Our customers run conveyors, mixers and pumps, and they replace worn drives on foundations that stay in place.
We want our own foot-mounted inline helical speed reducer, driven by a flange motor, for these sites.

1. Volume: 600 a year.
2. Motor: 30 hp at 1,750 rpm, NEMA 280TC face. Pilot 266.7 mm, four 1/2-13 threads on a 228.6 mm circle, shaft 47.63 mm by 111 mm with a 12.7 mm key. It weighs 1.8 kN, centred 330 mm behind its face. The reducer alone carries it.
3. Output: 300 rpm within 5%, at least 600 N m continuous, either way round, with moderate shocks.
4. Output end: customers' hubs have a 60.33 mm bore, 120 mm long, with a 15.88 mm key. They are drawn on by an M20 screw. A chain may pull sideways with 9 kN at mid-length.
5. Foundation: M20 studs at 310 mm along and 250 mm across. Both shafts lie on one line 225 mm above it. The output tip is 160 mm ahead of the front studs.
6. Room without the motor: 650 mm long, 520 mm high over everything, and 190 mm to each side of the shaft line.
7. Mass: at most 160 kg without oil, lifted by one crane hook.
8. Surroundings: dusty, sometimes wet, up to 30 °C. Oil stays below 90 °C. A worn seal must not let oil into the motor.
9. Bearing life: 15,000 hours.
10. Service on site: the output seal is changed without opening the case. Gears and bearings come out with ordinary pullers.
11. Making: we are a general gear and machine works with turning, milling, boring, grinding, gear cutting, sheet work, welding, heat treatment and painting. Foundries, forges, plastics moulders and stockists of standard parts are nearby.

The designer's answer:

**What the motor and the chain ask for**

30 hp is 22.4 kW, so at 1,750 rpm the input torque is 122 N m. For 300 rpm I need a ratio near 5.8. A ratio of 5.686 gives 308 rpm and 694 N m before losses. With about 3.5% lost in teeth, oil and seals, 670 N m is left and nearly 0.8 kW becomes heat. I size the output end for 10 kN of side pull, a little over the 9 kN asked.

If the chain pulls upward, it lifts 100 mm ahead of the front studs. These then hold 10 × 410 / 310 = 13.2 kN, or 6.6 kN each. A level pull, 225 mm up, could put 13.2 × 225 / 250 = 12 kN on one of them. The motor's weight and the torque add under 3 kN. Even 15 kN is 61 MPa in an M20, where class 4.6 yields at 240, so the feet can be blocks about 45 mm high, solid round the studs.

**Getting back onto the same line**

One pair of external gears can't put output and input on one axis. A planetary stage can, but it needs an internal ring gear, a carrier and several planets. Two ordinary pairs with the same centre distance do the job with gears that are all hobbed alike. I choose 116 mm centres.

Equal ratios in both stages would give an output wheel of 163 mm pitch diameter and a tooth force of 8.2 kN. I put more of the ratio in the second stage: 41:72 at module 2, then 21:68 at module 2.5. The output wheel becomes 177 mm and its tooth force falls to 670 / 0.0886 = 7.6 kN. Neither pair has a common factor, so wear spreads over all the teeth.

The intermediate shaft could lie level with the main axis. Its 152 mm wheel would then reach 116 + 76 = 192 mm sideways, past the 190 mm limit before any wall is added. Straight below, the wheel would clear the oil room's floor by only 12 mm. I put the shaft 58 mm to one side and 100 mm down, where the clearance is 28 mm. The wheel dips deep and feeds the splash, while both shaft seals stay above the standing oil.

**A case that opens at its ends**

A case split at shaft height would still leave the intermediate shaft buried 100 mm below the joint, and the main bearing bores would be cut across that joint. I make one grey iron casting, open at both ends, with a bearing wall inside. The front cover carries the two front bearings and the wall carries the two rear ones. The wall's seats and the cover's 244 mm spigot bore are all cut from the front, so they share one setting. Windows in the wall join the two oil rooms.

At 600 a year, sand casting suits the housing, cover and motor adapter. It forms the wall, bosses and feet in one piece and spares a welded case's many seams. It asks for draft, fillets, machining stock and even walls, here about 11 mm. Two cores meet at the bearing wall and are held through the end openings. The feet and bosses are heavy places that need risers or chills.

**The motor's shaft as a bearing**

An input shaft with two bearings and a flexible coupling is the familiar answer. The second bearing set 40 mm back takes 67 mm, a coupling hub about 50 mm and a gap 10 mm. Only 46 mm is free between the seal's bore and the motor shaft, so the unit grows from 584 to about 665 mm, over the limit. Two bearings on a rigid socket would be no better, because with the motor's own two they would hold one line at four places.

So the input shaft is a quill. One 6310 ball bearing stands beside the pinion, and the motor's shaft carries the rear end in a 47.65 mm socket. The tooth force of 3.1 kN acts 48.5 mm ahead of the bearing. With the rear support taken 129 mm behind it, the bearing carries 3.1 × (1 + 48.5/129) = 4.3 kN and the motor's shaft 1.2 kN. The price is that the reducer must not run without its motor.

The adapter centres the motor in a recess and holds the bearing and seal. The motor's weight acts 436 mm behind the housing joint, giving 785 N m. Over six M12 bolts on a 264 mm circle, the most loaded one sees 785 / (3 × 0.132) = 2 kN. Oil that passes the seal can drain through a 6 mm weep hole before it reaches the motor.

**Teeth, shafts and thrust**

The gears are 31CrMoV9, finish-hobbed and then nitrided 0.4 mm deep to about 62 HRC. Carburised and ground teeth would carry more, but quenching distorts them and adds flank grinding. Nitriding needs no quench. I estimate flank stress at 940 to 1,000 MPa against about 1,060 allowed, too thin a margin for an estimate. Both pairs must be rated to ISO 6336 before release.

The second pinion is cut on its shaft. Its root diameter is 48.5 mm. If it were keyed to a 35 mm shaft, less than 3 mm would remain over the keyway's corners. The first pinion has to be separate, because the 50 mm bearing could not pass over its 88 mm teeth.

Helical teeth push endwise, and the push reverses with the torque. Pairs of taper roller bearings take it on the output and intermediate shafts. The two gears on the intermediate shaft have the same hand, so their thrusts of 2.2 and 0.7 kN oppose each other.

The chain decides the output pair. The narrow 30214 and 30212 would last about 8,000 hours under a constant 10 kN, and still under 12,000 at 9 kN. I take the wider 32214 and 32212, which keep the bores and outsides and carry about a quarter more. Their load centres lie 113 mm apart, the front one 116 mm behind the chain. At 9 kN the front bearing takes 9 × 229 / 113 = 18.2 kN from the chain and up to 4.9 kN from the wheel. Rated at 157 kN, it lasts (157 / 23.1)^(10/3) = 590 million turns, or 32,000 hours at 308 rpm. The rear one, rated at 125 kN, takes up to 11.5 kN across and 9.5 kN of thrust. These count as 0.4 × 11.5 + 1.5 × 9.5 = 18.9 kN and give 29,000 hours. As either may fail first, the pair together comes to about 19,000.

The output shaft is 42CrMo4. The side pull gives 10 kN × 121 mm = 1.21 kN m at the front bearing's shoulder. Even if all of that acted on the wheel's keyed 65 mm seat, bending would be about 50 MPa. The seal tracks on both 42CrMo4 shafts are ground; their induction hardening isn't in the drawings yet.

Bearings, seals, keys, circlips, shims, bolts, plugs, the M16 lifting eye and the grease ring are bought. The front output bearing lies above the splash, so it is packed with grease behind that ring.

**Order of assembly**

1. Press the rear outer rings into the wall. Put the intermediate shaft in from the front.
2. Build the output shaft with its wheel, spacer, grease ring and bearings. The 244 mm opening leaves 31 mm round the wheel to lift it over the intermediate bearing, after which it drops and rolls into mesh.
3. Fit the cover on its dowel, measure the end play, make up the shims, then seal and bolt it. Press in the output seal.
4. Slide the heated first wheel on from behind and fit its circlip.
5. Build the input shaft into the adapter, roll the pinion into mesh and bolt the adapter.
6. Fit the plugs and eye, test for leaks, fill with about 6.5 litres, paint, and rivet on the nameplate.

**Check against the brief**

- Volume, 600 a year: the processes suit it; not costed.
- Motor fit: met in size. The recess is 266.74 mm, and the socket leaves 6 mm beyond the shaft's end. The motor's maker has yet to accept 1.2 kN on its shaft, and its four bolts are bought with it.
- Motor's weight: met. The worst adapter bolt sees 24 MPa and the iron waist 5 MPa, where plain grades stand 240 and 100.
- Speed: met, 308 rpm within 285 to 315.
- Torque: 670 N m by calculation, over the 600 asked. Tooth strength under shocks isn't shown: the rating must include them, with wider faces if it fails, and then a test.
- Output end and foundation: met. The end is 60.325 by 120 mm with a 15.875 mm keyway and M20 thread; the studs are 310 by 250 mm, the line 225 mm up, the tip 160 mm ahead.
- Side pull: shaft strength isn't shown. The 50 MPa at 10 kN leaves out torque, shocks and notches; fatigue at the keyways and reliefs is to be worked out.
- Room: met, 584 mm long, 470 mm high and about 173 mm to each side, of 650, 520 and 190 allowed.
- Mass: met, 142.4 kg with its oil, under 160 kg. The eye, rated 300 kg, is for the reducer alone; the motor hangs on its own.
- Bearing life: met for the output pair under steady load, against 15,000 hours; to be tested. The other bearings, and all of them under shocks, are still to be worked out. I estimate 20,000 hours or more with a coupling, and about 19,000 from the output pair under a constant chain pull of 9 kN.
- Oil temperature: to be tested. Shedding 0.8 kW from roughly 0.6 m² with a 60 K rise needs about 22 W/m²K. That relies on air from the motor's fan, and the deeply dipped wheel adds churning. A heat balance comes first; if it fails, the case needs ribs or a fan of its own.
- Dust and wet: the output seal has a dust lip and the castings are painted, but the breather has no filter and needs one; to be tested.
- Oil kept from the motor: the weep hole provides for it; to be tested with a worn seal.
- Service: met for the output seal, which comes out from the front. The cover has pry slots, the adapter has jacking threads and the first gear pair has puller threads; drawing that pair and the bearings on site is to be tested. The output wheel sits tightest: its 0.04 mm interference grips with about 55 MPa, so it takes 55 × π × 65 × 76 × 0.12, roughly 100 kN, to move. Tolerances can raise the interference to 0.05 mm and the force to 100 × 0.05 / 0.04 = 125 kN. That is too much for a 10-tonne puller but within the 196 kN of a 20-tonne hydraulic one, which repair shops keep; as the friction is a guess, drawing the wheel is to be tested too. Whether the buyer counts that puller as ordinary is still to be asked. I keep the tight fit, because a looser one could leave the key alone to take reversing shocks. Renewing the front bearing's grease does mean taking off the cover.

design.py (build123d, millimetres) builds the pieces and their assembly, and ends with product, the parts list, where each made piece names the folder of its shop programs. Its other words: bodies: what moves as one, the first standing still; joins: how the copies of a body hold; joints: a tree, each at 0 in the pose drawn; couples: gears, screws, belts and cables; order: each copy with the way it comes from, and how far; show: about six seconds of the product at work; stands: false if it is held, hung or bolted down; mounted: what a wall, door or bench holds; yearly: how many are made in a year; spec: the ratings, loads, sizes and flows of such a product; lead: screwed in along its way; fills: oil, gas, sand, potting or vacuum in a vessel, not drawn; tolerances: datums, sizes and fits that matter, by piece. Part 1 of 2:

FILE: design.py
"""Foot-mounted inline helical speed reducer: two stages, ratio 5.686, for a 280TC motor."""
import math

from build123d import *


# x runs along the shafts from the front foot holes. Shafts, gears, cover and adapter have this x as their own z.
HEIGHT = 225
CENTRES, LAY_ANGLE = 116, 240  # place of the intermediate shaft, from +y toward +z
STOCK, DRAFT, WALL = 3, 1.2, 11  # castings: machining stock, draft and wall
EDGE, CAST_EDGE = 0.4, 1  # chamfers that break the edges which a hand meets: cut, and cast beside a cut face

# Housing
FOOT_X, FOOT_Y, FOOT_HOLE, FOOT_H, TOE, TOE_R = 310, 250, 22, 45, 27, 9  # M20 foundation studs
FOOT_GAP, CHANNEL_W, CHANNEL_H, CHANNEL_L, BELLY = 170, 52, 30, 11, 5  # the channel in each toe ends before the stud's hole
JOINT, HOOD_X, APRON_X, BUTTRESS_X, BAND_X, PARTING, BACK_X, REAR = 8, 13, 21, 33, 177, 185, 287, 313
BODY = [(173, -6), (162, 284), (101, 382), (0, 394)]  # half section at the parting: base, shoulder, corner, crown
HOOD = [(112, 118), (159, 187), (157, 282), (101, 378), (0, 390)]
HOOD_DRAFT, LEDGE, COLLAR_D = 2, [(148, 241), (52, 191)], 300
FLOOR, ROOM_X = 21, 44  # oil room
WEB_X, WEB, BOSS_X = 146, 14, 129  # inner bearing wall
RAM_D = 36  # a notch in the rear opening lets a ram or puller in on the intermediate axis
WINDOWS = [((70, -168), 70), ((-88, 75), 50), ((88, 75), 50)]  # oil and air pass the wall: place from the axis, diameter
EYE_X, EYE_SEAT, EYE_D, EYE_L, EYE_COLLAR, EYE_RING, EYE_WIRE, EYE_H = 155, 387.5, 16, 27, 24, 63, 12.5, 82  # M16, for the reducer; a motor hangs on its own eye
VENT_X, VENT_SEAT, VENT_D, VENT_SPOT = 249, 390, 14, 24  # M14x1.5
LEVEL_X, LEVEL_Z, LEVEL_SEAT, PLUG_D, PLUG_SPOT = 104, 128, 160.5, 18, 28  # M18x1.5
DRAIN_Z, DRAIN_SEAT = 29, 290
PLUG_PITCH, PLUG_L, RING_T, PORT_L, SPOT_L = 1.5, 12, 1.5, 20, 10
PLATE_X, PLATE_Z, PLATE_L, PLATE_W, PLATE_T, PLATE_R = 51, 383.5, 54, 74, 0.8, 2
RIVETS, RIVET_D, RIVET_L, RIVET_HOLE = [(21, -30), (21, 30)], 3, 5, 3.4

# Output cover
COVER_D, LOBE, LOBE_R = 300, (52, -91), 66
RIM_X, DOME_X, NOSE_X, NOSE_D = -15, -27, -35, 108
BOLT_D, BOLT_L, BOLT_HOLE, BOLT_CORE, BOLT_TAP, BOLT_DRILL = 12, 35, 13.5, 10.2, 23, 29  # M12
COVER_CIRCLE, TOP_BOLT, BOLT_STEP, BOLT_SEAT, RECESS_W, SPOT_D = 274, 66, 50, -9, 27, 22
COVER_ANGLES = [TOP_BOLT + k * BOLT_STEP for k in range(-3, 4)]  # the wide gap is at the intermediate bearing
PRY_D, PRY_DEPTH = 20, 3  # a pry slot at each side of the joint
COVER_SPIGOT, SPIGOT_L, PLAY, LEAD_IN = 244, 6, 0.04, 1
DOWEL_D, DOWEL_L, DOWEL_OUT, DOWEL_ANGLE = 8, 24, 9, TOP_BOLT + BOLT_STEP / 2
DOWEL_M6, DOWEL_SLIP = 0.015, 8.05  # ISO 8734: its oversize, and its hole in the cover

# Motor adapter, NEMA 280TC
PILOT_D, PILOT_L, MOTOR_CIRCLE, MOTOR_HOLE, MOTOR_SEAT = 266.7, 5, 228.6, 14.3, 419
MOTOR_REACH = 330  # from its face to the motor's centre of mass
FLANGE_D, FLANGE_X, BELL_D, NOTCH_D, NOTCH_X, ADAPTER_D, ADAPTER_T = 288, 397, 238, 36, 405, 298, 16
ADAPTER_CIRCLE, ADAPTER_BOLTS, ADAPTER_SPIGOT = 264, 6, 230
SNOUT_X, SNOUT_D, WAIST_D, WAIST_X, BARREL_D = 208, 136, 144, 366, 116
WEEP_D, WEEP_X = 6, 348  # drains a leaking seal before the oil reaches the motor

# Gears: normal module, teeth of pinion and wheel, middle of the mesh. Neither pair has a common factor.
# They are finish-hobbed and nitrided, with no quench to distort them, in place of being carburised and flank-ground
M1, Z1, Z2, MESH1 = 2, 41, 72, 183
M2, Z3, Z4, MESH2 = 2.5, 21, 68, 73
RATIO = Z2 * Z4 / (Z1 * Z3)
HELIX1 = math.degrees(math.acos(M1 * (Z1 + Z2) / (2 * CENTRES)))
HELIX2 = math.degrees(math.acos(M2 * (Z3 + Z4) / (2 * CENTRES)))
PRESSURE_ANGLE, BACKLASH, HUB_R = 20, 0.1, 3  # each gear's share of the backlash; the radius at its hub
BEVEL = 30  # on the pinions' tooth ends: it leads them into mesh, and leaves no acute corner to chip
TIGHT, SNUG = 0.04, 0.02  # interference of the output wheel; of the bearings and the first pair
FIRST_PINION, FIRST_WHEEL = (M1, Z1, -HELIX1, MESH1, 38), (M1, Z2, HELIX1, MESH1, 34)  # last: face width
SECOND_PINION, OUTPUT_WHEEL = (M2, Z3, HELIX2, MESH2, 66), (M2, Z4, -HELIX2, MESH2, 60)
PULL_D, PULL_CORE, PULL_TAP, PULL_DRILL = 8, 6.8, 16, 20  # two M8 puller threads in each gear of the first pair
PINION_PULL, WHEEL_PULL = (58, -1), (90, 1)  # their circle, and the way that they open

# ISO 355 bearings: bore, outside, width, inner ring, outer ring, roller, rollers, cup angle
OUT_FRONT, OUT_REAR = (70, 125, 33.25, 31, 27, 12.9, 20, 16), (60, 110, 29.75, 28, 24, 11.8, 19, 15)  # 32214, 32212: the wide series, for a chain's pull
LAY_FRONT, LAY_REAR = (35, 72, 18.25, 17, 15, 8.7, 17, 14), (40, 80, 19.75, 18, 16, 9.4, 17, 14)  # 30207, 30208
CUP_FIT = 0.06  # the rear outer rings are pressed in; the front ones slide against their shims
OUT_SEATS, LAY_SEATS = (OUT_FRONT[1], OUT_REAR[1] - CUP_FIT), (LAY_FRONT[1], LAY_REAR[1] - CUP_FIT)
OUT_SHOULDERS, LAY_SHOULDERS, CAGE = (112, 98), (63, 71), 3  # room for the cages behind the outer rings: front and rear bore, depth
IN_FRONT = (50, 110, 27)  # ISO 15: 6310. The input shaft is a quill: the motor's shaft carries its rear end
OUT_CUP, LAY_CUP, WALL_CUP, IN_FRONT_X = -13, -4, 153, 218  # where the outer rings bear
SHIM_T = 1  # DIN 988 packs, made up from 0.3 to 2 to leave the taper pairs 0.05 of end play
OUT_SHIM, LAY_SHIM = (100, OUT_FRONT[1] - 0.2, SHIM_T), (56, LAY_FRONT[1] - 0.2, SHIM_T)  # bore, outside, thickness
GREASE_D, GREASE_T = 122, 0.5  # the front output bearing lies above the splash: this ring keeps it and the seal's lip in grease
OUT_SEAL, IN_SEAL, SEAL_IN, IN_SEAL_X = (68, 90, 10), (75, 95, 10), 1, 262  # DIN 3760; how deep they sit; mouth of the input seal's bore

# Shafts. Hubs: from, to, diameter. DIN 6885 keys: width, height, length, depth in the shaft and in the hub
TIP_X, END_D, END_L = -160, 60.325, 120  # 2 3/8 in
END_THREAD, END_CORE, END_SINK, END_TAP, END_DRILL = 20, 17.5, 25, 42, 53  # M20, with the depths of DIN 332
END_KEY, END_KEY_DEPTH, END_KEY_L, KEY_ANGLE = 15.875, 9, 110, 114  # 5/8 in keyway, ANSI B17.1
OUT_HUB, OUT_SEAT, OUT_COLLAR, OUT_KEY = (35, 111, 100), 65, 82, (18, 11, 70, 7, 4.4)
LAY_HUB, LAY_NECK, LAY_COLLAR, LAY_KEY = (166, 214, 62), 44, 48, (10, 8, 40, 5, 3.3)
IN_HUB, IN_NECK, IN_BARREL, IN_KEY = (164, 202, 62), 62, 72, (10, 8, 32, 5, 3.3)
GEAR_SEAT, STUB, CENTRE_D = 35, 6, 8  # seat of the first pair, shaft beyond its hubs, centre holes
SOCKET_D, SOCKET_X, SOCKET_END, SOCKET_KEY, SOCKET_KEY_TO = 47.65, 302, 412, 12.7, 29.45  # 1 7/8 in, 1/2 in key
RUN_OUT_D, RUN_OUT_L = 60, 8  # where the socket's keyway ends
SHAFT_CLIP, BEARING_CLIP, BORE_CLIP = (33, 1.5, 1.6), (47, 2, 2.15), (114, 4, 4.15)  # DIN 471 and 472: groove diameter, ring, groove width

UP, DOWN = (Align.CENTER, Align.CENTER, Align.MIN), (Align.CENTER, Align.CENTER, Align.MAX)


def polar(d, angle):
    return d / 2 * math.cos(math.radians(angle)), d / 2 * math.sin(math.radians(angle))


def across(x, at=(0, 0)):
    """The plane square to the shafts at x, about the main axis or a point beside it."""
    return Plane((x, at[0], HEIGHT + at[1]), x_dir=(0, 1, 0), z_dir=(1, 0, 0))


LAY, DOWEL = polar(2 * CENTRES, LAY_ANGLE), polar(COVER_CIRCLE, DOWEL_ANGLE)
COVER_HOLES = [polar(COVER_CIRCLE, a) for a in COVER_ANGLES]
ADAPTER_HOLES = [polar(ADAPTER_CIRCLE, (k + 0.5) * 360 / ADAPTER_BOLTS) for k in range(ADAPTER_BOLTS)]
PRY_SLOTS, JACK_HOLES = ([polar(d, a) for a in (0, 180)] for d in (COVER_D + 4, ADAPTER_CIRCLE))
MOTOR_HOLES = [polar(MOTOR_CIRCLE, 45 + 90 * k) for k in range(4)]
FOOT_HOLES = [(x, side * FOOT_Y / 2) for x in (0, FOOT_X) for side in (-1, 1)]
PLATE_SEAT = Pos(PLATE_X, 0, PLATE_Z) * Rot(0, -HOOD_DRAFT, 0)
EYE_PORT, VENT_PORT = Pos(EYE_X, 0, EYE_SEAT), Pos(VENT_X, 0, VENT_SEAT)
LEVEL_PORT, DRAIN_PORT = Pos(LEVEL_X, -LEVEL_SEAT, LEVEL_Z) * Rot(90, 0, 0), Pos(DRAIN_SEAT, 0, DRAIN_Z) * Rot(0, 90, 0)
CLIP_X, IN_RING = IN_FRONT_X - BORE_CLIP[2], IN_FRONT_X + IN_FRONT[2]


def rounded(points):
    """A face from corners (u, v) or (u, v, radius)."""
    with BuildSketch() as face:
        with BuildLine():
            Polyline([p[:2] for p in points], close=True)
        make_face()
        for p in points:
            if len(p) > 2:
                fillet(face.vertices().sort_by_distance((*p[:2], 0))[0], p[2])
    return face.sketch


def turned(profile):
    """A body of revolution about z from corners (diameter, z) or (diameter, z, radius)."""
    with BuildPart() as body:
        with BuildSketch(Plane.XZ):
            add(rounded([(d / 2, *rest) for d, *rest in profile]))
        revolve(axis=Axis.Z)
    return body.part


def drilled(d, depth, thread=None, tapped=0):
    """A blind hole down from z = 0 with its drill point, and a plain thread in its mouth."""
    mouth = [(thread, 0), (thread, -tapped), (d, -tapped)] if thread else [(d, 0)]
    return turned([(0, 0), *mouth, (d, -depth), (0, -depth - d / 2 * math.tan(math.radians(20)))])


def countersink(d, size=EDGE):
    """Breaks the mouth of a hole that goes down from z = 0."""
    return turned([(0, 0), (d + 2 * size, 0), (0, -d / 2 - size)])


# Housing

def section(half, inset=0):
    """A crowned cross section of the housing, from its right half."""
    *side, crown = half
    with BuildSketch() as face:
        with BuildLine():
            Polyline([(-y, z) for y, z in side[::-1]] + side)
            ThreePointArc(side[-1], crown, (-side[-1][0], side[-1][1]))
        make_face()
        if inset:
            offset(amount=-inset, kind=Kind.INTERSECTION)
        fillet([v for v in face.vertices() if v.Y > LEVEL_Z], 16)
    return face.sketch


def oblong(width, low, high, radius):
    return rounded([(-width / 2, low, radius), (width / 2, low, radius), (width / 2, high, radius), (-width / 2, high, radius)])


def cover_outline():
    """A circle, drawn out at both lower corners to take the intermediate bearing."""
    tangent = math.degrees(math.atan2(LOBE[1], LOBE[0]) + math.acos((COVER_D / 2 - LOBE_R) / math.hypot(*LOBE)))
    on_circle, on_lobe = Vector(polar(COVER_D, tangent)), Vector(LOBE) + polar(2 * LOBE_R, tangent)
    low = LOBE[1] - LOBE_R
    with BuildSketch() as face:
        with BuildLine():
            for side in (-1, 1):
                Line((side * on_circle.X, on_circle.Y), (side * on_lobe.X, on_lobe.Y))
                RadiusArc((side * on_lobe.X, on_lobe.Y), (side * LOBE[0], low), side * LOBE_R)
            Line((-LOBE[0], low), (LOBE[0], low))
            ThreePointArc(on_circle, (0, COVER_D / 2), (-on_circle.X, on_circle.Y))
        make_face()
    return face.sketch


def drawn(face, start, end, draft=DRAFT, y=0, z=0):
    """A symmetric section drawn along x from start to end, narrowing by the draft."""
    way = math.copysign(1, end - start)
    with BuildPart() as prism:
        with BuildSketch(Plane((start, y, z), x_dir=(0, way, 0), z_dir=(way, 0, 0))):
            add(face)
        extrude(amount=abs(end - start), taper=draft)
    return prism.part


def soles(body):
    return body.faces().group_by(Axis.Z)[0]


def housing_outside():
    """The casting's outside, with stock on the soles and both joint faces. It parts square to the shafts."""
    front, back, low = -TOE, FOOT_X + TOE, -20
    middle = section(BODY) - oblong(FOOT_GAP - 14, low, BELLY, 3)
    hood = drawn(section(HOOD), PARTING, HOOD_X, HOOD_DRAFT)
    channel = rounded([(-CHANNEL_W / 2 - 5, low), (CHANNEL_W / 2 + 5, low), (CHANNEL_W / 2 - 2, CHANNEL_H, 4), (2 - CHANNEL_W / 2, CHANNEL_H, 4)])
    with BuildPart() as body:
        add([drawn(middle, PARTING, end) for end in (front - 1, back + 1)])
        with BuildSketch(Plane.XZ):  # feet, buttress, ledge and band
            add(rounded([(front, low), (back, low), (back, FOOT_H - 0.7), (BACK_X, FOOT_H + 0.5, 4), (BACK_X, 2 * HEIGHT), (BAND_X, 2 * HEIGHT),
                         (BAND_X, LEDGE[0][1] + 2, 4), (*LEDGE[0], 15), (*LEDGE[1], 15), (BUTTRESS_X, LEDGE[1][1] - 2, 6),
                         (BUTTRESS_X, FOOT_H + 0.7, 4), (front, FOOT_H - 0.7)]))
        extrude(amount=COLLAR_D, both=True, mode=Mode.INTERSECT)
        shoulders = [e.center() for e in body.edges(Select.NEW) if e.center().Z > FOOT_H + 5]
        for start, end in ((front - 1, APRON_X), (back + 1, DRAIN_SEAT + 5)):  # gap between the feet
            add(drawn(oblong(FOOT_GAP, low, 2 * FOOT_H, 1), start, end), mode=Mode.SUBTRACT)
        toes = body.faces().filter_by(Plane.YZ).group_by(Axis.X)
        fillet([e for face in toes[0] + toes[-1] for e in face.edges() if FOOT_H / 3 < e.center().Z < FOOT_H / 2], TOE_R)
        fillet([e for e in body.edges() if e.center() in shoulders or e.center().Z > FOOT_H - 1 and round(e.center().X) in (front, back)], 4)
        for start, way in ((front - 1, 1), (back + 1, -1)):  # channels in the toes
            for y in (-FOOT_Y / 2 - 2, FOOT_Y / 2 + 2):
                add(drawn(channel, start, start + way * (CHANNEL_L + 1), 3, y), mode=Mode.SUBTRACT)
        apron = drawn(oblong(FOOT_GAP - 6, BELLY + 5, 3 * FOOT_H, 6), BUTTRESS_X + 2, APRON_X - 1, 3)
        add(apron.fillet(4, apron.faces().sort_by(Axis.X)[0].edges()))
        add(hood.fillet(6, hood.faces().sort_by(Axis.X)[0].edges()))
        add(drawn(cover_outline(), BUTTRESS_X + 2, JOINT - STOCK, z=HEIGHT))
        with Locations(across(0)):  # collar under the adapter
            add(turned([(0, BACK_X - 1), (COLLAR_D + 10, BACK_X - 1), (COLLAR_D + 1.4, BACK_X + 3, 5), (COLLAR_D, REAR - CAST_EDGE),
                        (COLLAR_D - 2 * (CAST_EDGE + STOCK), REAR + STOCK), (0, REAR + STOCK)]))
        stock = split(bisect_by=Plane.XY.offset(-CAST_EDGE), keep=Keep.BOTTOM, mode=Mode.PRIVATE)
        split(bisect_by=Plane.XY.offset(-CAST_EDGE))
        for in_channel in (True, False):  # a chamfer round both soles, half of it in their stock
            chamfer([e for e in soles(body).edges() if (abs(abs(e.center().Y) - FOOT_Y / 2) < TOE_R) == in_channel], 2 * CAST_EDGE)
        add(extrude(soles(body), 2 * STOCK, mode=Mode.PRIVATE) & stock)
    return body.part


def housing_core():
    """The oil room on both sides of the bearing wall, and its two openings"""
    back, top, boss = BACK_X - WALL, 2 * HEIGHT, OUT_REAR[1] / 2 + 16
    with BuildPart() as core:
        add([drawn(section(BODY, WALL), PARTING, end) for end in (ROOM_X - 1, back + 1)])
        with BuildSketch(Plane.XZ):
            add(rounded([(ROOM_X, FLOOR), (back, FLOOR), (back, top), (PARTING + 3, top), (PARTING + 3, LEDGE[0][1] - WALL),
                         (LEDGE[0][0] + 4, LEDGE[0][1] - WALL), (ROOM_X, LEDGE[1][1] - 2 * WALL)]))
        extrude(amount=COLLAR_D, both=True, mode=Mode.INTERSECT)
        add(drawn(section(HOOD, WALL), PARTING + 4, ROOM_X, HOOD_DRAFT))
        with Locations(across(WEB_X)):  # the bearing wall and its bosses
            Cylinder(top, WEB, align=UP, mode=Mode.SUBTRACT)
        fillet([e for face in core.faces().filter_by(Plane.YZ).sort_by(SortBy.AREA)[-4:] for e in face.edges()], 4)
        with BuildSketch(across(WEB_X)) as bosses:
            Circle(boss)
            with Locations(LAY):
                Circle(LAY_REAR[1] / 2 + 16)
            fillet([v for v in bosses.vertices() if v.Y < -1 and abs(math.hypot(v.X, v.Y) - boss) < 1], 20)
        extrude(amount=BOSS_X - WEB_X, mode=Mode.SUBTRACT)
        fillet([e for e in core.edges(Select.LAST) if e.center().X > WEB_X - 1], 3)
        for at, d in (((0, 0), OUT_SHOULDERS[1] - 2 * STOCK), (LAY, LAY_SHOULDERS[1] - 2 * STOCK), *WINDOWS):
            with Locations(across(WEB_X, at)):
                Cylinder(d / 2, 3 * WEB)
        for port, radius, depth in ((EYE_PORT, EYE_D + 2, EYE_L + 22), (LEVEL_PORT, PLUG_D + 2, PLUG_L + 4), (VENT_PORT, VENT_D + 2, PLUG_L + 4)):  # bosses
            with Locations(port):
                Cylinder(radius, depth, align=DOWN, mode=Mode.SUBTRACT)
        for start, end, d in ((ROOM_X + 1, JOINT - STOCK, COVER_SPIGOT), (back - 1, REAR + STOCK, ADAPTER_SPIGOT)):
            with BuildSketch(across(start)):
                Circle(d / 2 - STOCK)
            extrude(amount=end - start)
        with Locations(across(back - 1, LAY)):
            Cylinder(RAM_D / 2, REAR + STOCK - back + 1, align=UP)
    return core.part


FRONT_BORES = [((0, 0), COVER_SPIGOT, ROOM_X + 1), (LAY, LAY_REAR[1] + 1, ROOM_X + 1),  # place, diameter, end; the ways in
               ((0, 0), OUT_REAR[1] + 0.2, BOSS_X + 3), (LAY, LAY_REAR[1] + 0.2, BOSS_X + 3),  # pilots that start the outer rings square
               ((0, 0), OUT_SEATS[1], WALL_CUP), (LAY, LAY_SEATS[1], WALL_CUP),  # seats in the bearing wall
               ((0, 0), OUT_SHOULDERS[1], WEB_X + WEB + 1), (LAY, LAY_SHOULDERS[1], WEB_X + WEB + 1)]
PLATE_FLAT = [(-PLATE_L / 2 - 1, 0), (PLATE_L / 2 + 1, 0), (PLATE_L / 2 + 4, 3), (-PLATE_L / 2 - 4, 3)]  # section of the nameplate's flat, with chamfered ends


def make_housing():
    with BuildPart() as housing:
        add(housing_outside())
        add(housing_core(), mode=Mode.SUBTRACT)
        split(bisect_by=Plane.XY)  # soles
        for x, align in ((JOINT, DOWN), (REAR, UP)):  # joint faces
            with Locations(across(x)):
                Cylinder(HEIGHT - FOOT_H - 5, 2 * STOCK, align=align, mode=Mode.SUBTRACT)
        for at, d, end in FRONT_BORES:
            with Locations(across(JOINT, at)):
                Cylinder(d / 2, end - JOINT, align=UP, mode=Mode.SUBTRACT)
        with Locations(across(REAR)):
            Cylinder(ADAPTER_SPIGOT / 2, REAR - BACK_X + WALL + 1, align=DOWN, mode=Mode.SUBTRACT)
        with Locations(*[across(JOINT, at) * Rot(180, 0, 0) for at in COVER_HOLES], *[across(REAR, at).location for at in ADAPTER_HOLES]):
            add(drilled(BOLT_CORE, BOLT_DRILL, BOLT_D, BOLT_TAP), mode=Mode.SUBTRACT)
        with Locations(across(JOINT, DOWEL) * Rot(180, 0, 0)):
            Cylinder(DOWEL_D / 2, DOWEL_L - DOWEL_OUT + 3, align=DOWN, mode=Mode.SUBTRACT)
        with Locations(*FOOT_HOLES):
            Cylinder(FOOT_HOLE / 2, FOOT_H + 2, align=UP, mode=Mode.SUBTRACT)
            add(countersink(FOOT_HOLE), rotation=(180, 0, 0), mode=Mode.SUBTRACT)
            with Locations((0, 0, FOOT_H + CAST_EDGE)):  # the upper mouth lies in the cast, drafted face
                add(countersink(FOOT_HOLE, 2 * CAST_EDGE), mode=Mode.SUBTRACT)
        for port, d, spot in ((VENT_PORT, VENT_D, VENT_SPOT), (LEVEL_PORT, PLUG_D, PLUG_SPOT), (DRAIN_PORT, PLUG_D, PLUG_SPOT)):
            with Locations(port):
                Cylinder(spot / 2, SPOT_L, align=UP, mode=Mode.SUBTRACT)
                Cylinder(d / 2, PORT_L, align=DOWN, mode=Mode.SUBTRACT)
        with Locations(*[port * Pos(0, 0, SPOT_L) for port in (LEVEL_PORT, DRAIN_PORT)]):  # one cone breaks the spot face's rim and the thread's mouth
            add(countersink(PLUG_D, SPOT_L + EDGE), mode=Mode.SUBTRACT)
        with Locations(EYE_PORT):
            Cylinder(PLUG_SPOT / 2, SPOT_L, align=UP, mode=Mode.SUBTRACT)
            add(drilled(EYE_D - 2, EYE_L + 10, EYE_D, EYE_L + 3), mode=Mode.SUBTRACT)
        with BuildSketch(Plane(PLATE_SEAT * Rot(90, 0, 0))):
            add(rounded(PLATE_FLAT))
        extrude(amount=PLATE_W, both=True, mode=Mode.SUBTRACT)
        with Locations(PLATE_SEAT):
            with Locations(*RIVETS):
                Cylinder(RIVET_D / 2, RIVET_L, align=DOWN, mode=Mode.SUBTRACT)
    return housing.part


# Output cover and motor adapter. Both joints are closed with liquid sealant

def cover_outside():
    """The casting's outside, with stock on the boss, the bolt seats and the joint side."""
    rim, fall, outline = JOINT + STOCK, (RIM_X - DOME_X) / (COVER_D - NOSE_D), cover_outline()
    with BuildPart() as cover:
        with BuildSketch(Plane((0, 0, rim), x_dir=(-1, 0, 0), z_dir=(0, 0, -1))):
            add(outline)
        extrude(amount=rim - NOSE_X + 2 * STOCK, taper=DRAFT)
        add(turned([(0, NOSE_X - 2), (NOSE_D - 2, NOSE_X - 2, 3), (NOSE_D + 4, DOME_X, 6),
                    (COVER_D + 60, RIM_X + 60 * fall), (COVER_D + 60, rim), (0, rim)]), mode=Mode.INTERSECT)
        fillet([e for e in cover.edges(Select.NEW) if e.center().Z < 0], 2.5)
        add(turned([(0, rim), (COVER_SPIGOT + 2 * STOCK + 1, rim), (COVER_SPIGOT + 2 * STOCK, rim + SPIGOT_L), (0, rim + SPIGOT_L)]))
        for angle in COVER_ANGLES:  # recesses for the bolt heads; the lowest is closed, the others run out to the rim
            with BuildSketch(Plane((*polar(COVER_CIRCLE, angle), BOLT_SEAT - 1.5), x_dir=(*polar(2, angle), 0), z_dir=(0, 0, -1))):
                if angle == COVER_ANGLES[0]:
                    Circle(RECESS_W / 2)
                else:
                    SlotCenterPoint((15, 0), (0, 0), RECESS_W)
            extrude(amount=12, taper=-20, mode=Mode.SUBTRACT)
    return cover.part


def cover_core():
    """The bore, and the hollow between bearing boss and spigot with its three ribs and a pad"""
    top, floor = JOINT + SPIGOT_L + STOCK, DOME_X + WALL
    with BuildPart() as core:
        add(turned([(148, top), (154, floor + 3, 5), (COVER_SPIGOT - 28, floor + 7, 5), (COVER_SPIGOT - 22, top)]))
        with BuildSketch(Plane.XY.offset(DOME_X)):
            with PolarLocations(CENTRES - 20, 3, LAY_ANGLE + 90, 270):
                Rectangle(60, 14)
            with Locations(LAY):
                Circle(LAY_FRONT[1] / 2 + 14)
        extrude(amount=50, taper=3, mode=Mode.SUBTRACT)
        add(turned([(0, NOSE_X - 2), (OUT_SEAL[1] - 10, NOSE_X - 2), (OUT_SEAL[1] - 8, OUT_CUP + 2, 3),
                    (OUT_FRONT[1] - 9, OUT_CUP + 2, 3), (OUT_FRONT[1] - 7, top), (0, top)]))
    return core.part


def seal_seat(seal, face, step, way=1):
    """A seal's bore, from its lead-in to the shoulder behind it."""
    floor = face + way * (SEAL_IN + seal[2])
    return [(seal[1] + 1.2, face), (seal[1], face + way), (seal[1], floor), (seal[1] - step, floor)]


COVER_BORE = [*seal_seat(OUT_SEAL, NOSE_X, 4),
              (OUT_SEAL[1] - 4, OUT_CUP - 6), (OUT_SHOULDERS[0], OUT_CUP - 6), (OUT_SHOULDERS[0], OUT_CUP - SHIM_T),  # room for the cage
              (OUT_SEATS[0], OUT_CUP - SHIM_T), (OUT_SEATS[0], JOINT + SPIGOT_L - 1), (OUT_FRONT[1] + 2, JOINT + SPIGOT_L)]  # bearing seat
COVER_JOINT = [(COVER_SPIGOT - 2, JOINT + SPIGOT_L), (COVER_SPIGOT - PLAY, JOINT + SPIGOT_L - 1), (COVER_SPIGOT - PLAY, JOINT), (COVER_D + 60, JOINT)]


def make_output_cover():
    with BuildPart() as cover:
        add(cover_outside())
        add(cover_core(), mode=Mode.SUBTRACT)
        add(turned([*COVER_BORE, *COVER_JOINT, (COVER_D + 60, NOSE_X)]), mode=Mode.INTERSECT)
        with Locations((*LAY, LAY_CUP - SHIM_T)):
            Cylinder(LAY_SEATS[0] / 2, 30, align=UP, mode=Mode.SUBTRACT)
            Cylinder(LAY_SHOULDERS[0] / 2, CAGE - SHIM_T, align=DOWN, mode=Mode.SUBTRACT)
        with Locations((*LAY, JOINT + SPIGOT_L)):
            Cone(LAY_SEATS[0] / 2 - 1, LAY_SEATS[0] / 2 + LEAD_IN, LEAD_IN + 1, align=DOWN, mode=Mode.SUBTRACT)
        with Locations(*[(*at, JOINT) for at in PRY_SLOTS]):
            Cylinder(PRY_D / 2, PRY_DEPTH, align=DOWN, mode=Mode.SUBTRACT)
        with Locations(*[(*at, BOLT_SEAT) for at in COVER_HOLES]):
            Cylinder(SPOT_D / 2, 10, align=DOWN, mode=Mode.SUBTRACT)
            Cylinder(BOLT_HOLE / 2, 20, align=UP, mode=Mode.SUBTRACT)
        with Locations((*DOWEL, JOINT)):
            add(drilled(DOWEL_SLIP, DOWEL_OUT + 2), mode=Mode.SUBTRACT)
    return cover.part


MOTOR_FACE, BOLT_FACE = MOTOR_SEAT + PILOT_L, REAR + ADAPTER_T
ADAPTER_OUTSIDE = [(ADAPTER_SPIGOT - 2, REAR - SPIGOT_L), (ADAPTER_SPIGOT - PLAY, REAR - SPIGOT_L + 1), (ADAPTER_SPIGOT - PLAY, REAR),  # spigot
                   (ADAPTER_D - 2, REAR), (ADAPTER_D, REAR + 1), (ADAPTER_D, BOLT_FACE - 1), (ADAPTER_D - 2, BOLT_FACE),  # housing flange
                   (ADAPTER_CIRCLE - 34, BOLT_FACE), (ADAPTER_CIRCLE - 44, BOLT_FACE + 5), (ADAPTER_CIRCLE - 44, BOLT_FACE + 10),  # bolt seats
                   (FLANGE_D - 6, BOLT_FACE + 10), (FLANGE_D - 6, FLANGE_X), (FLANGE_D, FLANGE_X + 3),  # motor flange
                   (FLANGE_D, MOTOR_FACE - 1), (FLANGE_D - 2, MOTOR_FACE)]
RIB_D = IN_SEAL[1] - 6  # between bearing and seal
MOUTH_D = MOTOR_CIRCLE - 50  # of the bell, where it opens into the motor's seat
ADAPTER_BORE = [(IN_FRONT[1] + 2, SNOUT_X), (IN_FRONT[1], SNOUT_X + 1), (IN_FRONT[1], IN_RING),  # bearing seat, open to the first mesh's splash
                (IN_FRONT[1] - 14, IN_RING), (IN_FRONT[1] - 14, IN_RING + CAGE), (RIB_D, IN_RING + CAGE),
                *seal_seat(IN_SEAL, IN_SEAL_X, IN_SEAL[1] - RIB_D, -1)[::-1], (IN_SEAL[1] + 10, IN_SEAL_X),
                (IN_SEAL[1] + 10, MOTOR_SEAT - 3), (MOUTH_D - 4, MOTOR_SEAT - 3), (MOUTH_D + 2, MOTOR_SEAT),  # chamfer on the bell's mouth
                (PILOT_D + PLAY, MOTOR_SEAT), (PILOT_D + PLAY, MOTOR_FACE - 1), (PILOT_D + 2, MOTOR_FACE)]  # motor's recess
CLIP_GROOVE = [(IN_FRONT[1] - 2, CLIP_X), (BORE_CLIP[0], CLIP_X), (BORE_CLIP[0], IN_FRONT_X), (IN_FRONT[1] - 2, IN_FRONT_X)]


def adapter_casting():
    """With stock on both flanges and in the bore. The waist between the flanges is formed by a ring core."""
    nose, spigot, joint, seat, end = SNOUT_X - STOCK, REAR - SPIGOT_L - STOCK, REAR - STOCK, BOLT_FACE + STOCK, MOTOR_FACE + STOCK
    bore, rib = IN_FRONT[1] - 2 * STOCK, RIB_D - 2 * STOCK
    with BuildPart() as adapter:
        add(turned([(bore, nose), (SNOUT_D, nose, 4), (WAIST_D, spigot + 7, 8), (ADAPTER_SPIGOT - 30, spigot + 7, 3), (ADAPTER_SPIGOT - 24, spigot),
                    (ADAPTER_SPIGOT + 2 * STOCK, spigot), (ADAPTER_SPIGOT + 2 * STOCK + 1, joint), (ADAPTER_D + 2 * STOCK, joint), (ADAPTER_D + 2 * STOCK + 1, seat),
                    (ADAPTER_CIRCLE - 44, seat), (ADAPTER_CIRCLE - 56, seat - 5, 5), (WAIST_D, seat - 5, 10), (WAIST_D, WAIST_X, 15), (BELL_D, FLANGE_X),
                    (FLANGE_D + 2 * STOCK + 1.5, FLANGE_X), (FLANGE_D + 2 * STOCK, end), (PILOT_D - 2 * STOCK, end), (PILOT_D - 2 * STOCK - 1, MOTOR_SEAT + STOCK),
                    (MOUTH_D, MOTOR_SEAT + STOCK), (MOUTH_D - 6, FLANGE_X + 3, 10), (BARREL_D, WAIST_X + 12, 10),
                    (BARREL_D, IN_SEAL_X + STOCK, 4), (rib, IN_SEAL_X + STOCK), (rib, IN_RING - STOCK), (bore, IN_RING - STOCK)]))
        with BuildSketch(Plane.XY.offset(NOTCH_X)):  # room for a socket or ring spanner on the motor's bolts
            with Locations(*MOTOR_HOLES):
                Circle(NOTCH_D / 2)
        extrude(amount=-30, mode=Mode.SUBTRACT)
    return adapter.part


def make_motor_adapter():
    with BuildPart() as adapter:
        add(adapter_casting())
        add(turned([*ADAPTER_BORE, *ADAPTER_OUTSIDE[::-1], (ADAPTER_SPIGOT - 40, REAR - SPIGOT_L), (ADAPTER_SPIGOT - 40, SNOUT_X)]), mode=Mode.INTERSECT)
        add(turned(CLIP_GROOVE), mode=Mode.SUBTRACT)
        for holes, d, start in ((ADAPTER_HOLES, BOLT_HOLE, REAR), (MOTOR_HOLES, MOTOR_HOLE, NOTCH_X),
                                (JACK_HOLES, BOLT_D, REAR)):  # two of its own bolts jack the adapter off in these threads
            with Locations(*[(*at, start) for at in holes]):
                Cylinder(d / 2, 25, align=UP, mode=Mode.SUBTRACT)
            with Locations(*[Pos(*at, REAR) * Rot(180, 0, 0) if start == REAR else Pos(*at, MOTOR_SEAT) for at in holes]):
                add(countersink(d), mode=Mode.SUBTRACT)
        with Locations(Pos(0, 0, WEEP_X) * Rot(90, 0, 0)):
            Cylinder(WEEP_D / 2, WAIST_D, align=UP, mode=Mode.SUBTRACT)
    return adapter.part


# Gears and shafts

def pitch_d(gear):
    return gear[0] * gear[1] / math.cos(math.radians(gear[2]))


def tip_d(gear):
    return pitch_d(gear) + 2 * gear[0]


def face_ends(gear):
    return gear[3] - gear[4] / 2, gear[3] + gear[4] / 2


def lead(gear):
    return math.pi * pitch_d(gear) / math.tan(math.radians(gear[2]))


def teeth(gear):
    """Involute helical teeth with the root that a hob leaves. At mid-face a tooth points along +x."""
    m, z, helix, _, width = gear
    r, alpha = pitch_d(gear) / 2, math.atan(math.tan(math.radians(PRESSURE_ANGLE)) / math.cos(math.radians(helix)))
    half_gap, corner = math.pi * r / z / 2 + BACKLASH / 2, 0.28 * m
    deep = 1.25 * m - corner
    flank = []  # radius, and angle from the middle of the gap
    for slide in (k / 4 * deep / math.tan(alpha) for k in (0, 0.5, 1.2, 2.4, 4)):
        reach = 1 + corner / math.hypot(slide, deep)
        roll = (slide - half_gap + deep * math.tan(alpha) + corner / math.cos(alpha)) / r
        flank.append((math.hypot(slide * reach, r - deep * reach), math.atan2(slide * reach, r - deep * reach) - roll))
    form = flank[-1][0]
    for radius in (form + (r + m - form) * k / 5 for k in range(1, 6)):
        press = math.acos(r * math.cos(alpha) / radius)
        flank.append((radius, half_gap / r + math.tan(press) - press - math.tan(alpha) + alpha))
    twist = 360 * width / lead(gear)
    gaps = [[[polar(2 * radius, (k + 0.5) * 360 / z - twist / 2 + side * math.degrees(angle)) for radius, angle in flank] for side in (-1, 1)] for k in range(z)]
    edges = []
    for (left, right), (after, _) in zip(gaps, gaps[1:] + gaps[:1]):
        edges += [Edge.make_spline(left[::-1] + right), Edge.make_line(right[-1], after[-1])]
    return Pos(0, 0, face_ends(gear)[0]) * Solid.extrude_linear_with_rotation(Face(Wire(edges)), (0, 0, 0), (0, 0, width), twist)


def bevel(gear, way, to=None):
    """From under the root out to the tip, or to a diameter, on the face that looks this way."""
    d, z, to = tip_d(gear) - 4.8 * gear[0], face_ends(gear)[way > 0], to or tip_d(gear)
    return [(d, z), (to, z - way * (to - d) / 2 * math.tan(math.radians(BEVEL)))]


def bevelled(gear):
    clear = tip_d(gear) + 2
    with BuildPart() as pinion:
        add(teeth(gear))
        for way in (-1, 1):
            add(turned([*bevel(gear, way, clear), (clear, face_ends(gear)[way > 0] + way)]), mode=Mode.SUBTRACT)
    return pinion.part


def puller_holes(gear, circle, way):
    """On one face of a gear, a quarter turn from its keyway."""
    return [Plane((0, side * circle / 2, face_ends(gear)[way > 0]), z_dir=(0, 0, way)) for side in (-1, 1)]


def make_gear(gear, hub, bore, key, pull=None):
    """A keyed gear on its hub"""
    start, end, d = hub
    with BuildPart() as wheel:
        add(bevelled(gear) if gear == FIRST_PINION else teeth(gear))
        with Locations((0, 0, start)):
            Cylinder(d / 2, end - start, align=UP)
            roots = [e for e in wheel.edges().filter_by(GeomType.CIRCLE) if start < round(e.center().Z) < end]
            if roots:
                fillet(roots, HUB_R)
            Box(bore / 2 + key[4], key[0], end - start, align=(Align.MIN, Align.CENTER, Align.MIN), mode=Mode.SUBTRACT)
        add(turned([(0, start), (bore + 2, start), (bore, start + 1), (bore, end - 1), (bore + 2, end), (0, end)]), mode=Mode.SUBTRACT)
        if pull:
            with Locations(*puller_holes(gear, *pull)):
                add(drilled(PULL_CORE, PULL_DRILL, PULL_D, PULL_TAP), mode=Mode.SUBTRACT)
    return wheel.part


def make_first_pinion():
    return make_gear(FIRST_PINION, IN_HUB, GEAR_SEAT, IN_KEY, PINION_PULL)


def make_first_wheel():
    return make_gear(FIRST_WHEEL, LAY_HUB, GEAR_SEAT, LAY_KEY, WHEEL_PULL)


def make_output_wheel():
    return make_gear(OUTPUT_WHEEL, OUT_HUB, OUT_SEAT, OUT_KEY)


def seat(d, start, shoulder, lead_in=1):
    """A ground seat, from its lead-in to the grinding relief at its shoulder."""
    way = math.copysign(1, shoulder - start)
    relief = round(d, 1) - 0.6
    return [(round(d, 1) - 2 * min(lead_in, 1.2), start), (d, start + way * lead_in),
            (d, shoulder - way * 3), (relief, shoulder - way * 1.8), (relief, shoulder, 0.8)]


def collar(d, z, way):
    return [(d - 1, z), (d, z + way * 0.5)]


def key_seat(d, hub, key):
    """The floor of a shaft's keyway, under the middle of a hub."""
    return Plane((d / 2 - key[3], 0, (hub[0] + hub[1]) / 2), x_dir=(0, 0, 1), z_dir=(1, 0, 0))


def centre_hole(z, way):
    return [(0, z + way * CENTRE_D / 2 / math.tan(math.radians(30))), (CENTRE_D, z)]


# Each shaft's outline runs from both ends to its thickest part
OUT_CONES = OUT_CUP + OUT_FRONT[2], WALL_CUP - OUT_REAR[2]
LAY_CONES = LAY_CUP + LAY_FRONT[2], WALL_CUP - LAY_REAR[2]
OUT_TRACK, IN_TRACK = OUT_CUP - 3, (IN_RING + CAGE, IN_SEAL_X + 4)
SHOULDER, *SEAL_TRACK = seat(OUT_SEAL[0], TIP_X + END_L, OUT_TRACK, 3)[:-1]
OUTPUT_FRONT = [*seat(END_D, TIP_X, TIP_X + END_L, 1.2), (*SHOULDER, EDGE), *SEAL_TRACK,
                *seat(OUT_FRONT[0] + SNUG, OUT_TRACK, OUT_CONES[0] + GREASE_T, 3), *collar(OUT_COLLAR, OUT_CONES[0] + GREASE_T, 1)]
OUTPUT_REAR = [*seat(OUT_REAR[0] + SNUG, WALL_CUP - 1, OUT_HUB[1] - 1), *seat(OUT_SEAT + TIGHT, OUT_HUB[1] - 1, OUT_HUB[0]),
               *collar(OUT_COLLAR, OUT_HUB[0], -1)]
LAY_SHAFT_FRONT = [*seat(LAY_FRONT[0] + SNUG, LAY_CUP + 2, LAY_CONES[0]), *collar(LAY_NECK, LAY_CONES[0], 1), (LAY_NECK, face_ends(SECOND_PINION)[0])]
LAY_SHAFT_REAR = [*seat(GEAR_SEAT + SNUG, LAY_HUB[1] + STUB, LAY_HUB[0]), *seat(LAY_REAR[0] + SNUG, LAY_HUB[0], LAY_CONES[1], 0.5),
                  *collar(LAY_COLLAR, LAY_CONES[1], -1), (LAY_COLLAR, LAY_CONES[1] - 5), (LAY_NECK, LAY_CONES[1] - 12, 4),
                  (LAY_NECK, face_ends(SECOND_PINION)[1])]
INPUT_FRONT = [*seat(GEAR_SEAT + SNUG, IN_HUB[0] - STUB, IN_HUB[1]), *seat(IN_FRONT[0] + SNUG, IN_HUB[1], IN_RING),
               *collar(IN_NECK, IN_RING, 1), (IN_NECK, IN_TRACK[0], 1.5), *collar(IN_SEAL[0], IN_TRACK[0], 1)]
INPUT_REAR = [*collar(IN_BARREL, SOCKET_END, -1), (IN_BARREL, IN_TRACK[1] + 5), (IN_SEAL[0], IN_TRACK[1])]
SOCKET = [(SOCKET_D + 2, SOCKET_END), (SOCKET_D, SOCKET_END - 1), (SOCKET_D, SOCKET_X + RUN_OUT_L),
          (RUN_OUT_D, SOCKET_X + RUN_OUT_L), (RUN_OUT_D, SOCKET_X), (0, SOCKET_X)]
LAY_GROOVE, IN_GROOVE, BEARING_GROOVE = LAY_HUB[1], IN_HUB[0] - SHAFT_CLIP[2], IN_FRONT_X - BEARING_CLIP[2]


def make_output_shaft():
    with BuildPart() as shaft:
        add(turned([(0, TIP_X), *OUTPUT_FRONT, *OUTPUT_REAR[::-1], *centre_hole(WALL_CUP - 1, -1)[::-1]]))
        with Locations(Pos(0, 0, TIP_X) * Rot(180, 0, 0)):
            add(drilled(END_CORE, END_DRILL, END_THREAD, END_TAP), mode=Mode.SUBTRACT)
            Cone(0, END_SINK / 2, END_SINK / 2 / math.tan(math.radians(30)), align=DOWN, mode=Mode.SUBTRACT)
        with BuildSketch(Plane((END_D / 2 - END_KEY_DEPTH, 0, TIP_X), x_dir=(0, 0, 1), z_dir=(1, 0, 0))):
            SlotOverall(2 * END_KEY_L, END_KEY)
        with BuildSketch(key_seat(OUT_SEAT, OUT_HUB, OUT_KEY)):
            SlotOverall(OUT_KEY[2], OUT_KEY[0])
        extrude(amount=END_KEY_DEPTH + 1, mode=Mode.SUBTRACT)
        chamfer([e for e in shaft.edges(Select.NEW) if abs(math.hypot(e.center().X, e.center().Y) - END_D / 2) < 0.01 and e.center().Z < NOSE_X], EDGE)
    return shaft.part


def clip_groove(clip, z):
    return Pos(0, 0, z) * make_ring(clip[0], clip[0] + 4, clip[2])


def make_intermediate_shaft():
    with BuildPart() as shaft:
        add(turned([*centre_hole(LAY_SHAFT_FRONT[0][1], 1), *LAY_SHAFT_FRONT, *LAY_SHAFT_REAR[::-1], *centre_hole(LAY_SHAFT_REAR[0][1], -1)[::-1]]))
        add(clip_groove(SHAFT_CLIP, LAY_GROOVE), mode=Mode.SUBTRACT)
        with BuildSketch(key_seat(GEAR_SEAT, LAY_HUB, LAY_KEY)):
            SlotOverall(LAY_KEY[2], LAY_KEY[0])
        extrude(amount=LAY_KEY[1], mode=Mode.SUBTRACT)
        add(bevelled(SECOND_PINION))
    return shaft.part


def make_input_shaft():
    with BuildPart() as shaft:
        add(turned([*centre_hole(INPUT_FRONT[0][1], 1), *INPUT_FRONT, *INPUT_REAR[::-1], *SOCKET]))
        add([clip_groove(SHAFT_CLIP, IN_GROOVE), clip_groove(BEARING_CLIP, BEARING_GROOVE)], mode=Mode.SUBTRACT)
        with BuildSketch(key_seat(GEAR_SEAT, IN_HUB, IN_KEY)):
            SlotOverall(IN_KEY[2], IN_KEY[0])
        extrude(amount=IN_KEY[1], mode=Mode.SUBTRACT)
        with Locations((0, 0, SOCKET_X + RUN_OUT_L)):
            Box(SOCKET_KEY_TO, SOCKET_KEY, SOCKET_END - SOCKET_X, align=(Align.MIN, Align.CENTER, Align.MIN), mode=Mode.SUBTRACT)
    return shaft.part


SPACER = (OUT_REAR[0] + 0.2, OUT_REAR[0] + 16, OUT_CONES[1] - OUT_HUB[1])  # bore, outside, length


def make_ring(bore, outside, length):
    with BuildPart() as ring:
        with BuildSketch():
            Circle(outside / 2)
            Circle(bore / 2, mode=Mode.SUBTRACT)
        extrude(amount=length)
    return ring.part


def make_spacer():
    with BuildPart() as spacer:
        add(make_ring(*SPACER))
        chamfer(spacer.edges().filter_by(GeomType.CIRCLE), 0.5)
    return spacer.part


def make_nameplate():
    with BuildPart() as plate:
        with BuildSketch():
            RectangleRounded(PLATE_L, PLATE_W, PLATE_R)
            with Locations(*RIVETS):
                Circle(RIVET_HOLE / 2, mode=Mode.SUBTRACT)
        extrude(amount=PLATE_T)
    return plate.part


# Bought parts. Bearings are drawn without cages, seals as fitted and without spring or dust lip, circlips without lugs

def raceway(size, z):
    """Diameter of a taper bearing's outer raceway, z from the outer ring's back."""
    bore, outside, width, _, _, roller, _, angle = size
    return (bore + outside) / 2 + roller + 2 * (z - width / 2) * math.tan(math.radians(angle))


def make_cup(size):
    outside, width = size[1], size[4]
    return turned([(raceway(size, 0) + 0.1, 0), (outside, 0, 1.5), (outside, width), (raceway(size, width) + 0.1, width)])


def make_cone(size):
    bore, _, width, inner, _, roller, rollers, angle = size
    low, high, long = width - 0.87 * inner, width - 0.19 * inner, 0.62 * inner
    track = [raceway(size, z) - 2 * roller + 0.6 for z in (low, high)]
    with BuildPart() as cone:
        add(turned([(bore, width - inner), (track[0] + 2, width - inner), (track[0] + 2, low), (track[0], low), (track[1], high),
                    (track[1] + 0.6 * roller, high), (track[1] + 0.6 * roller, width), (bore, width, 1.5)]))
        middle = (low + high) / 2 - roller / 2 * math.sin(math.radians(angle)) + 2
        with PolarLocations(raceway(size, middle) / 2 - roller / 2, rollers):
            with Locations(Pos(0, 0, middle) * Rot(0, angle, 0)):
                Cylinder(roller / 2 * math.cos(math.radians(angle)), long)
    return cone.part


def make_ball_ring(size, outer):
    """The inner ring carries the balls; the outer ring has their groove."""
    bore, outside, width = size
    pitch, ball = (bore + outside) / 2, 0.3 * (outside - bore)
    with BuildPart() as ring:
        add(make_ring(pitch + 0.6 * ball, outside, width) if outer else make_ring(bore, pitch - 0.6 * ball, width))
        chamfer(ring.edges().filter_by(GeomType.CIRCLE).group_by(SortBy.RADIUS)[-1 if outer else 0], 1)
        with Locations((0, 0, width / 2)):
            if outer:
                Torus(pitch / 2, ball / 2 + 0.02, mode=Mode.SUBTRACT)
            else:
                with PolarLocations(pitch / 2, int(2 * pitch / ball)):
                    Sphere(ball / 2)
    return ring.part


def make_grease_ring():
    """Clamped behind the inner ring, at z = 0; it arches over the rollers, and its rim runs on the outer ring's face."""
    bore, rim, knee = OUT_FRONT[0] + 0.2, OUT_FRONT[4] - OUT_FRONT[2] + 0.05, GREASE_D - 3
    return turned([(bore, 0), (knee - 2 * GREASE_T, 0, 1), (GREASE_D - 2 * GREASE_T, rim), (GREASE_D, rim), (knee, GREASE_T, 1 + GREASE_T), (bore, GREASE_T)])


def make_seal(d, outside, width):
    """Air side on z = 0, sprung lip toward the oil."""
    case = [(0.93, 0), (1, 0.1), (1, 0.9), (0.93, 1), (0.76, 1), (0.72, 0.95), (0.72, 0.28)]
    lip = [(0.3, 0.28), (0.25, 0.42), (0.4, 0.6), (0.4, 0.85), (0.3, 0.95), (0.23, 0.95), (0, 0.72), (0.205, 0.28), (0.05, 0)]
    return turned([(d + a * (outside - d), b * width) for a, b in case] + [(d + 2 * a * width, b * width) for a, b in lip])


def make_key(key):
    with BuildPart() as bar:
        with BuildSketch():
            SlotOverall(key[2], key[0])
        extrude(amount=key[1])
        chamfer(bar.faces().filter_by(Plane.XY).edges(), 0.5)
    return bar.part


def make_circlip(clip, width):
    """Sprung into its groove; width is positive on a shaft, negative in a bore."""
    r = clip[0] / 2
    with BuildPart() as ring:
        with BuildSketch():
            Circle(max(r, r + width))
            Circle(min(r, r + width), mode=Mode.SUBTRACT)
            Rectangle(2 * r, abs(width) + 1, align=(Align.MAX, Align.CENTER), mode=Mode.SUBTRACT)
        extrude(amount=clip[1])
    return ring.part


def make_bolt():
    with BuildPart() as bolt:
        with BuildSketch():
            RegularPolygon(9, 6, major_radius=False)
        extrude(amount=7.5)
        add(turned([(0, 0), (22, 0), (22, 6), (17, 7.5), (0, 7.5)]), mode=Mode.INTERSECT)
        Cylinder(BOLT_D / 2, BOLT_L, align=DOWN)
        chamfer(bolt.edges().sort_by(Axis.Z)[0], 0.6)
    return bolt.part


def make_plug():
    with BuildPart() as plug:
        add(turned([(0, -PLUG_L), (PLUG_D - 2, -PLUG_L), (PLUG_D, 1 - PLUG_L), (PLUG_D, 0), (PLUG_D + 5, 0), (PLUG_D + 5, 3.5), (PLUG_D + 4, 4), (0, 4)]))
        with BuildSketch(Plane.XY.offset(4)):
            RegularPolygon(4, 6, major_radius=False)
        extrude(amount=-7.5, mode=Mode.SUBTRACT)
    return plug.part


def make_vent_plug():
    with BuildPart() as plug:
        with BuildSketch():
            RegularPolygon(9.5, 6, major_radius=False)
        extrude(amount=6)
        Cylinder(VENT_D / 2, PLUG_L, align=DOWN)
        with Locations((0, 0, 4)):  # air passes up the shank and out at two flats
            Cylinder(2, PLUG_L + 4, align=DOWN, mode=Mode.SUBTRACT)
        with Locations((0, 0, 3)):
            Cylinder(1, 2 * VENT_D, rotation=(90, 0, 0), mode=Mode.SUBTRACT)
    return plug.part


def make_lifting_eye():
    with BuildPart() as eye:
        neck = EYE_H - EYE_RING
        add(turned([(0, -EYE_L), (EYE_D - 2, -EYE_L), (EYE_D, 1 - EYE_L), (EYE_D, 0),
                    (EYE_COLLAR, 0), (EYE_COLLAR, neck + 2, 5), (EYE_WIRE - 4, neck + 9), (0, neck + 9)]))
        with Locations(Pos(0, 0, EYE_H - EYE_RING / 2) * Rot(90, 0, 0)):
            Torus((EYE_RING - EYE_WIRE) / 2, EYE_WIRE / 2)
    return eye.part


def make_rivet():
    """The ridges that grip its hole are left off"""
    return turned([(0, -RIVET_L), (RIVET_D - 0.8, -RIVET_L), (RIVET_D, 1 - RIVET_L), (RIVET_D, 0), (5.2, 0), (5, 1.8, 1.5), (0, 1.8)])


def make_dowel():
    return turned([(0, 0), (DOWEL_D - 0.8, 0), (DOWEL_D + DOWEL_M6, 1.6), (DOWEL_D + DOWEL_M6, DOWEL_L, 0.8), (0, DOWEL_L)])


def meshing(turn, count, toward, other):
    """How far the mating gear is turned, so that its gaps take this gear's teeth."""
    return toward + 180 + 180 / other - (turn - toward) * count / other

LAY_TURN = meshing(KEY_ANGLE, Z4, LAY_ANGLE, Z3)
IN_TURN = meshing(LAY_TURN, Z2, LAY_ANGLE - 180, Z1)

if __name__ == "__main__":
    main, side, flip = across(0).location, across(0, LAY).location, Rot(180, 0, 0)
    output, lay, drive = main * Rot(0, 0, KEY_ANGLE), side * Rot(0, 0, LAY_TURN), main * Rot(0, 0, IN_TURN)
    bolt, plug, rivet, clip, copper = make_bolt(), make_plug(), make_rivet(), make_circlip(SHAFT_CLIP, 4), make_ring(PLUG_D + 0.2, PLUG_D + 4, RING_T)
    assembly = Compound(children=[
        Location() * make_housing(),  # Housing-1
        main * make_output_cover(),  # Output cover-1
        main * make_motor_adapter(),  # Motor adapter-1
        output * make_output_shaft(),  # Output shaft-1
        output * make_output_wheel(),  # Output wheel-1
        output * key_seat(OUT_SEAT, OUT_HUB, OUT_KEY).location * make_key(OUT_KEY),  # Output wheel key-1
        output * Pos(0, 0, OUT_HUB[1]) * make_spacer(),  # Spacer-1
        main * Pos(0, 0, OUT_CUP) * make_cone(OUT_FRONT),  # Output front bearing inner ring-1
        main * Pos(0, 0, OUT_CUP) * make_cup(OUT_FRONT),  # Output front bearing outer ring-1
        main * Pos(0, 0, WALL_CUP) * flip * make_cone(OUT_REAR),  # Output rear bearing inner ring-1
        main * Pos(0, 0, WALL_CUP) * flip * make_cup(OUT_REAR),  # Output rear bearing outer ring-1
        main * Pos(0, 0, OUT_CUP - SHIM_T) * make_ring(*OUT_SHIM),  # Output shim-1
        main * Pos(0, 0, OUT_CONES[0]) * make_grease_ring(),  # Grease ring-1
        main * Pos(0, 0, NOSE_X + SEAL_IN) * make_seal(*OUT_SEAL),  # Output seal-1
        lay * make_intermediate_shaft(),  # Intermediate shaft-1
        lay * make_first_wheel(),  # First wheel-1
        lay * key_seat(GEAR_SEAT, LAY_HUB, LAY_KEY).location * make_key(LAY_KEY),  # First wheel key-1
        lay * Pos(0, 0, LAY_HUB[1]) * clip,  # Shaft circlip-1
        side * Pos(0, 0, LAY_CUP) * make_cone(LAY_FRONT),  # Intermediate front bearing inner ring-1
        side * Pos(0, 0, LAY_CUP) * make_cup(LAY_FRONT),  # Intermediate front bearing outer ring-1
        side * Pos(0, 0, WALL_CUP) * flip * make_cone(LAY_REAR),  # Intermediate rear bearing inner ring-1
        side * Pos(0, 0, WALL_CUP) * flip * make_cup(LAY_REAR),  # Intermediate rear bearing outer ring-1
        side * Pos(0, 0, LAY_CUP - SHIM_T) * make_ring(*LAY_SHIM),  # Intermediate shim-1
        drive * make_input_shaft(),  # Input shaft-1
        drive * make_first_pinion(),  # First pinion-1
        drive * key_seat(GEAR_SEAT, IN_HUB, IN_KEY).location * make_key(IN_KEY),  # First pinion key-1
        drive * Pos(0, 0, IN_HUB[0] - SHAFT_CLIP[1]) * clip,  # Shaft circlip-2
        main * Pos(0, 0, IN_FRONT_X) * make_ball_ring(IN_FRONT, False),  # Input front bearing inner ring-1
        main * Pos(0, 0, IN_FRONT_X) * make_ball_ring(IN_FRONT, True),  # Input front bearing outer ring-1
        drive * Pos(0, 0, IN_FRONT_X - BEARING_CLIP[1]) * make_circlip(BEARING_CLIP, 5),  # Bearing circlip-1
        main * Pos(0, 0, CLIP_X) * make_circlip(BORE_CLIP, -9),  # Bore circlip-1
        main * Pos(0, 0, IN_SEAL_X - SEAL_IN) * flip * make_seal(*IN_SEAL),  # Input seal-1
        across(JOINT - DOWEL_OUT + DOWEL_L, DOWEL) * flip * make_dowel(),  # Dowel-1
        *[across(BOLT_SEAT, at) * flip * bolt for at in COVER_HOLES],  # Cover bolt, thread lock
        *[across(BOLT_FACE, at).location * bolt for at in ADAPTER_HOLES],  # Adapter bolt, thread lock
        *[port * copper for port in (LEVEL_PORT, DRAIN_PORT)],  # Plug ring
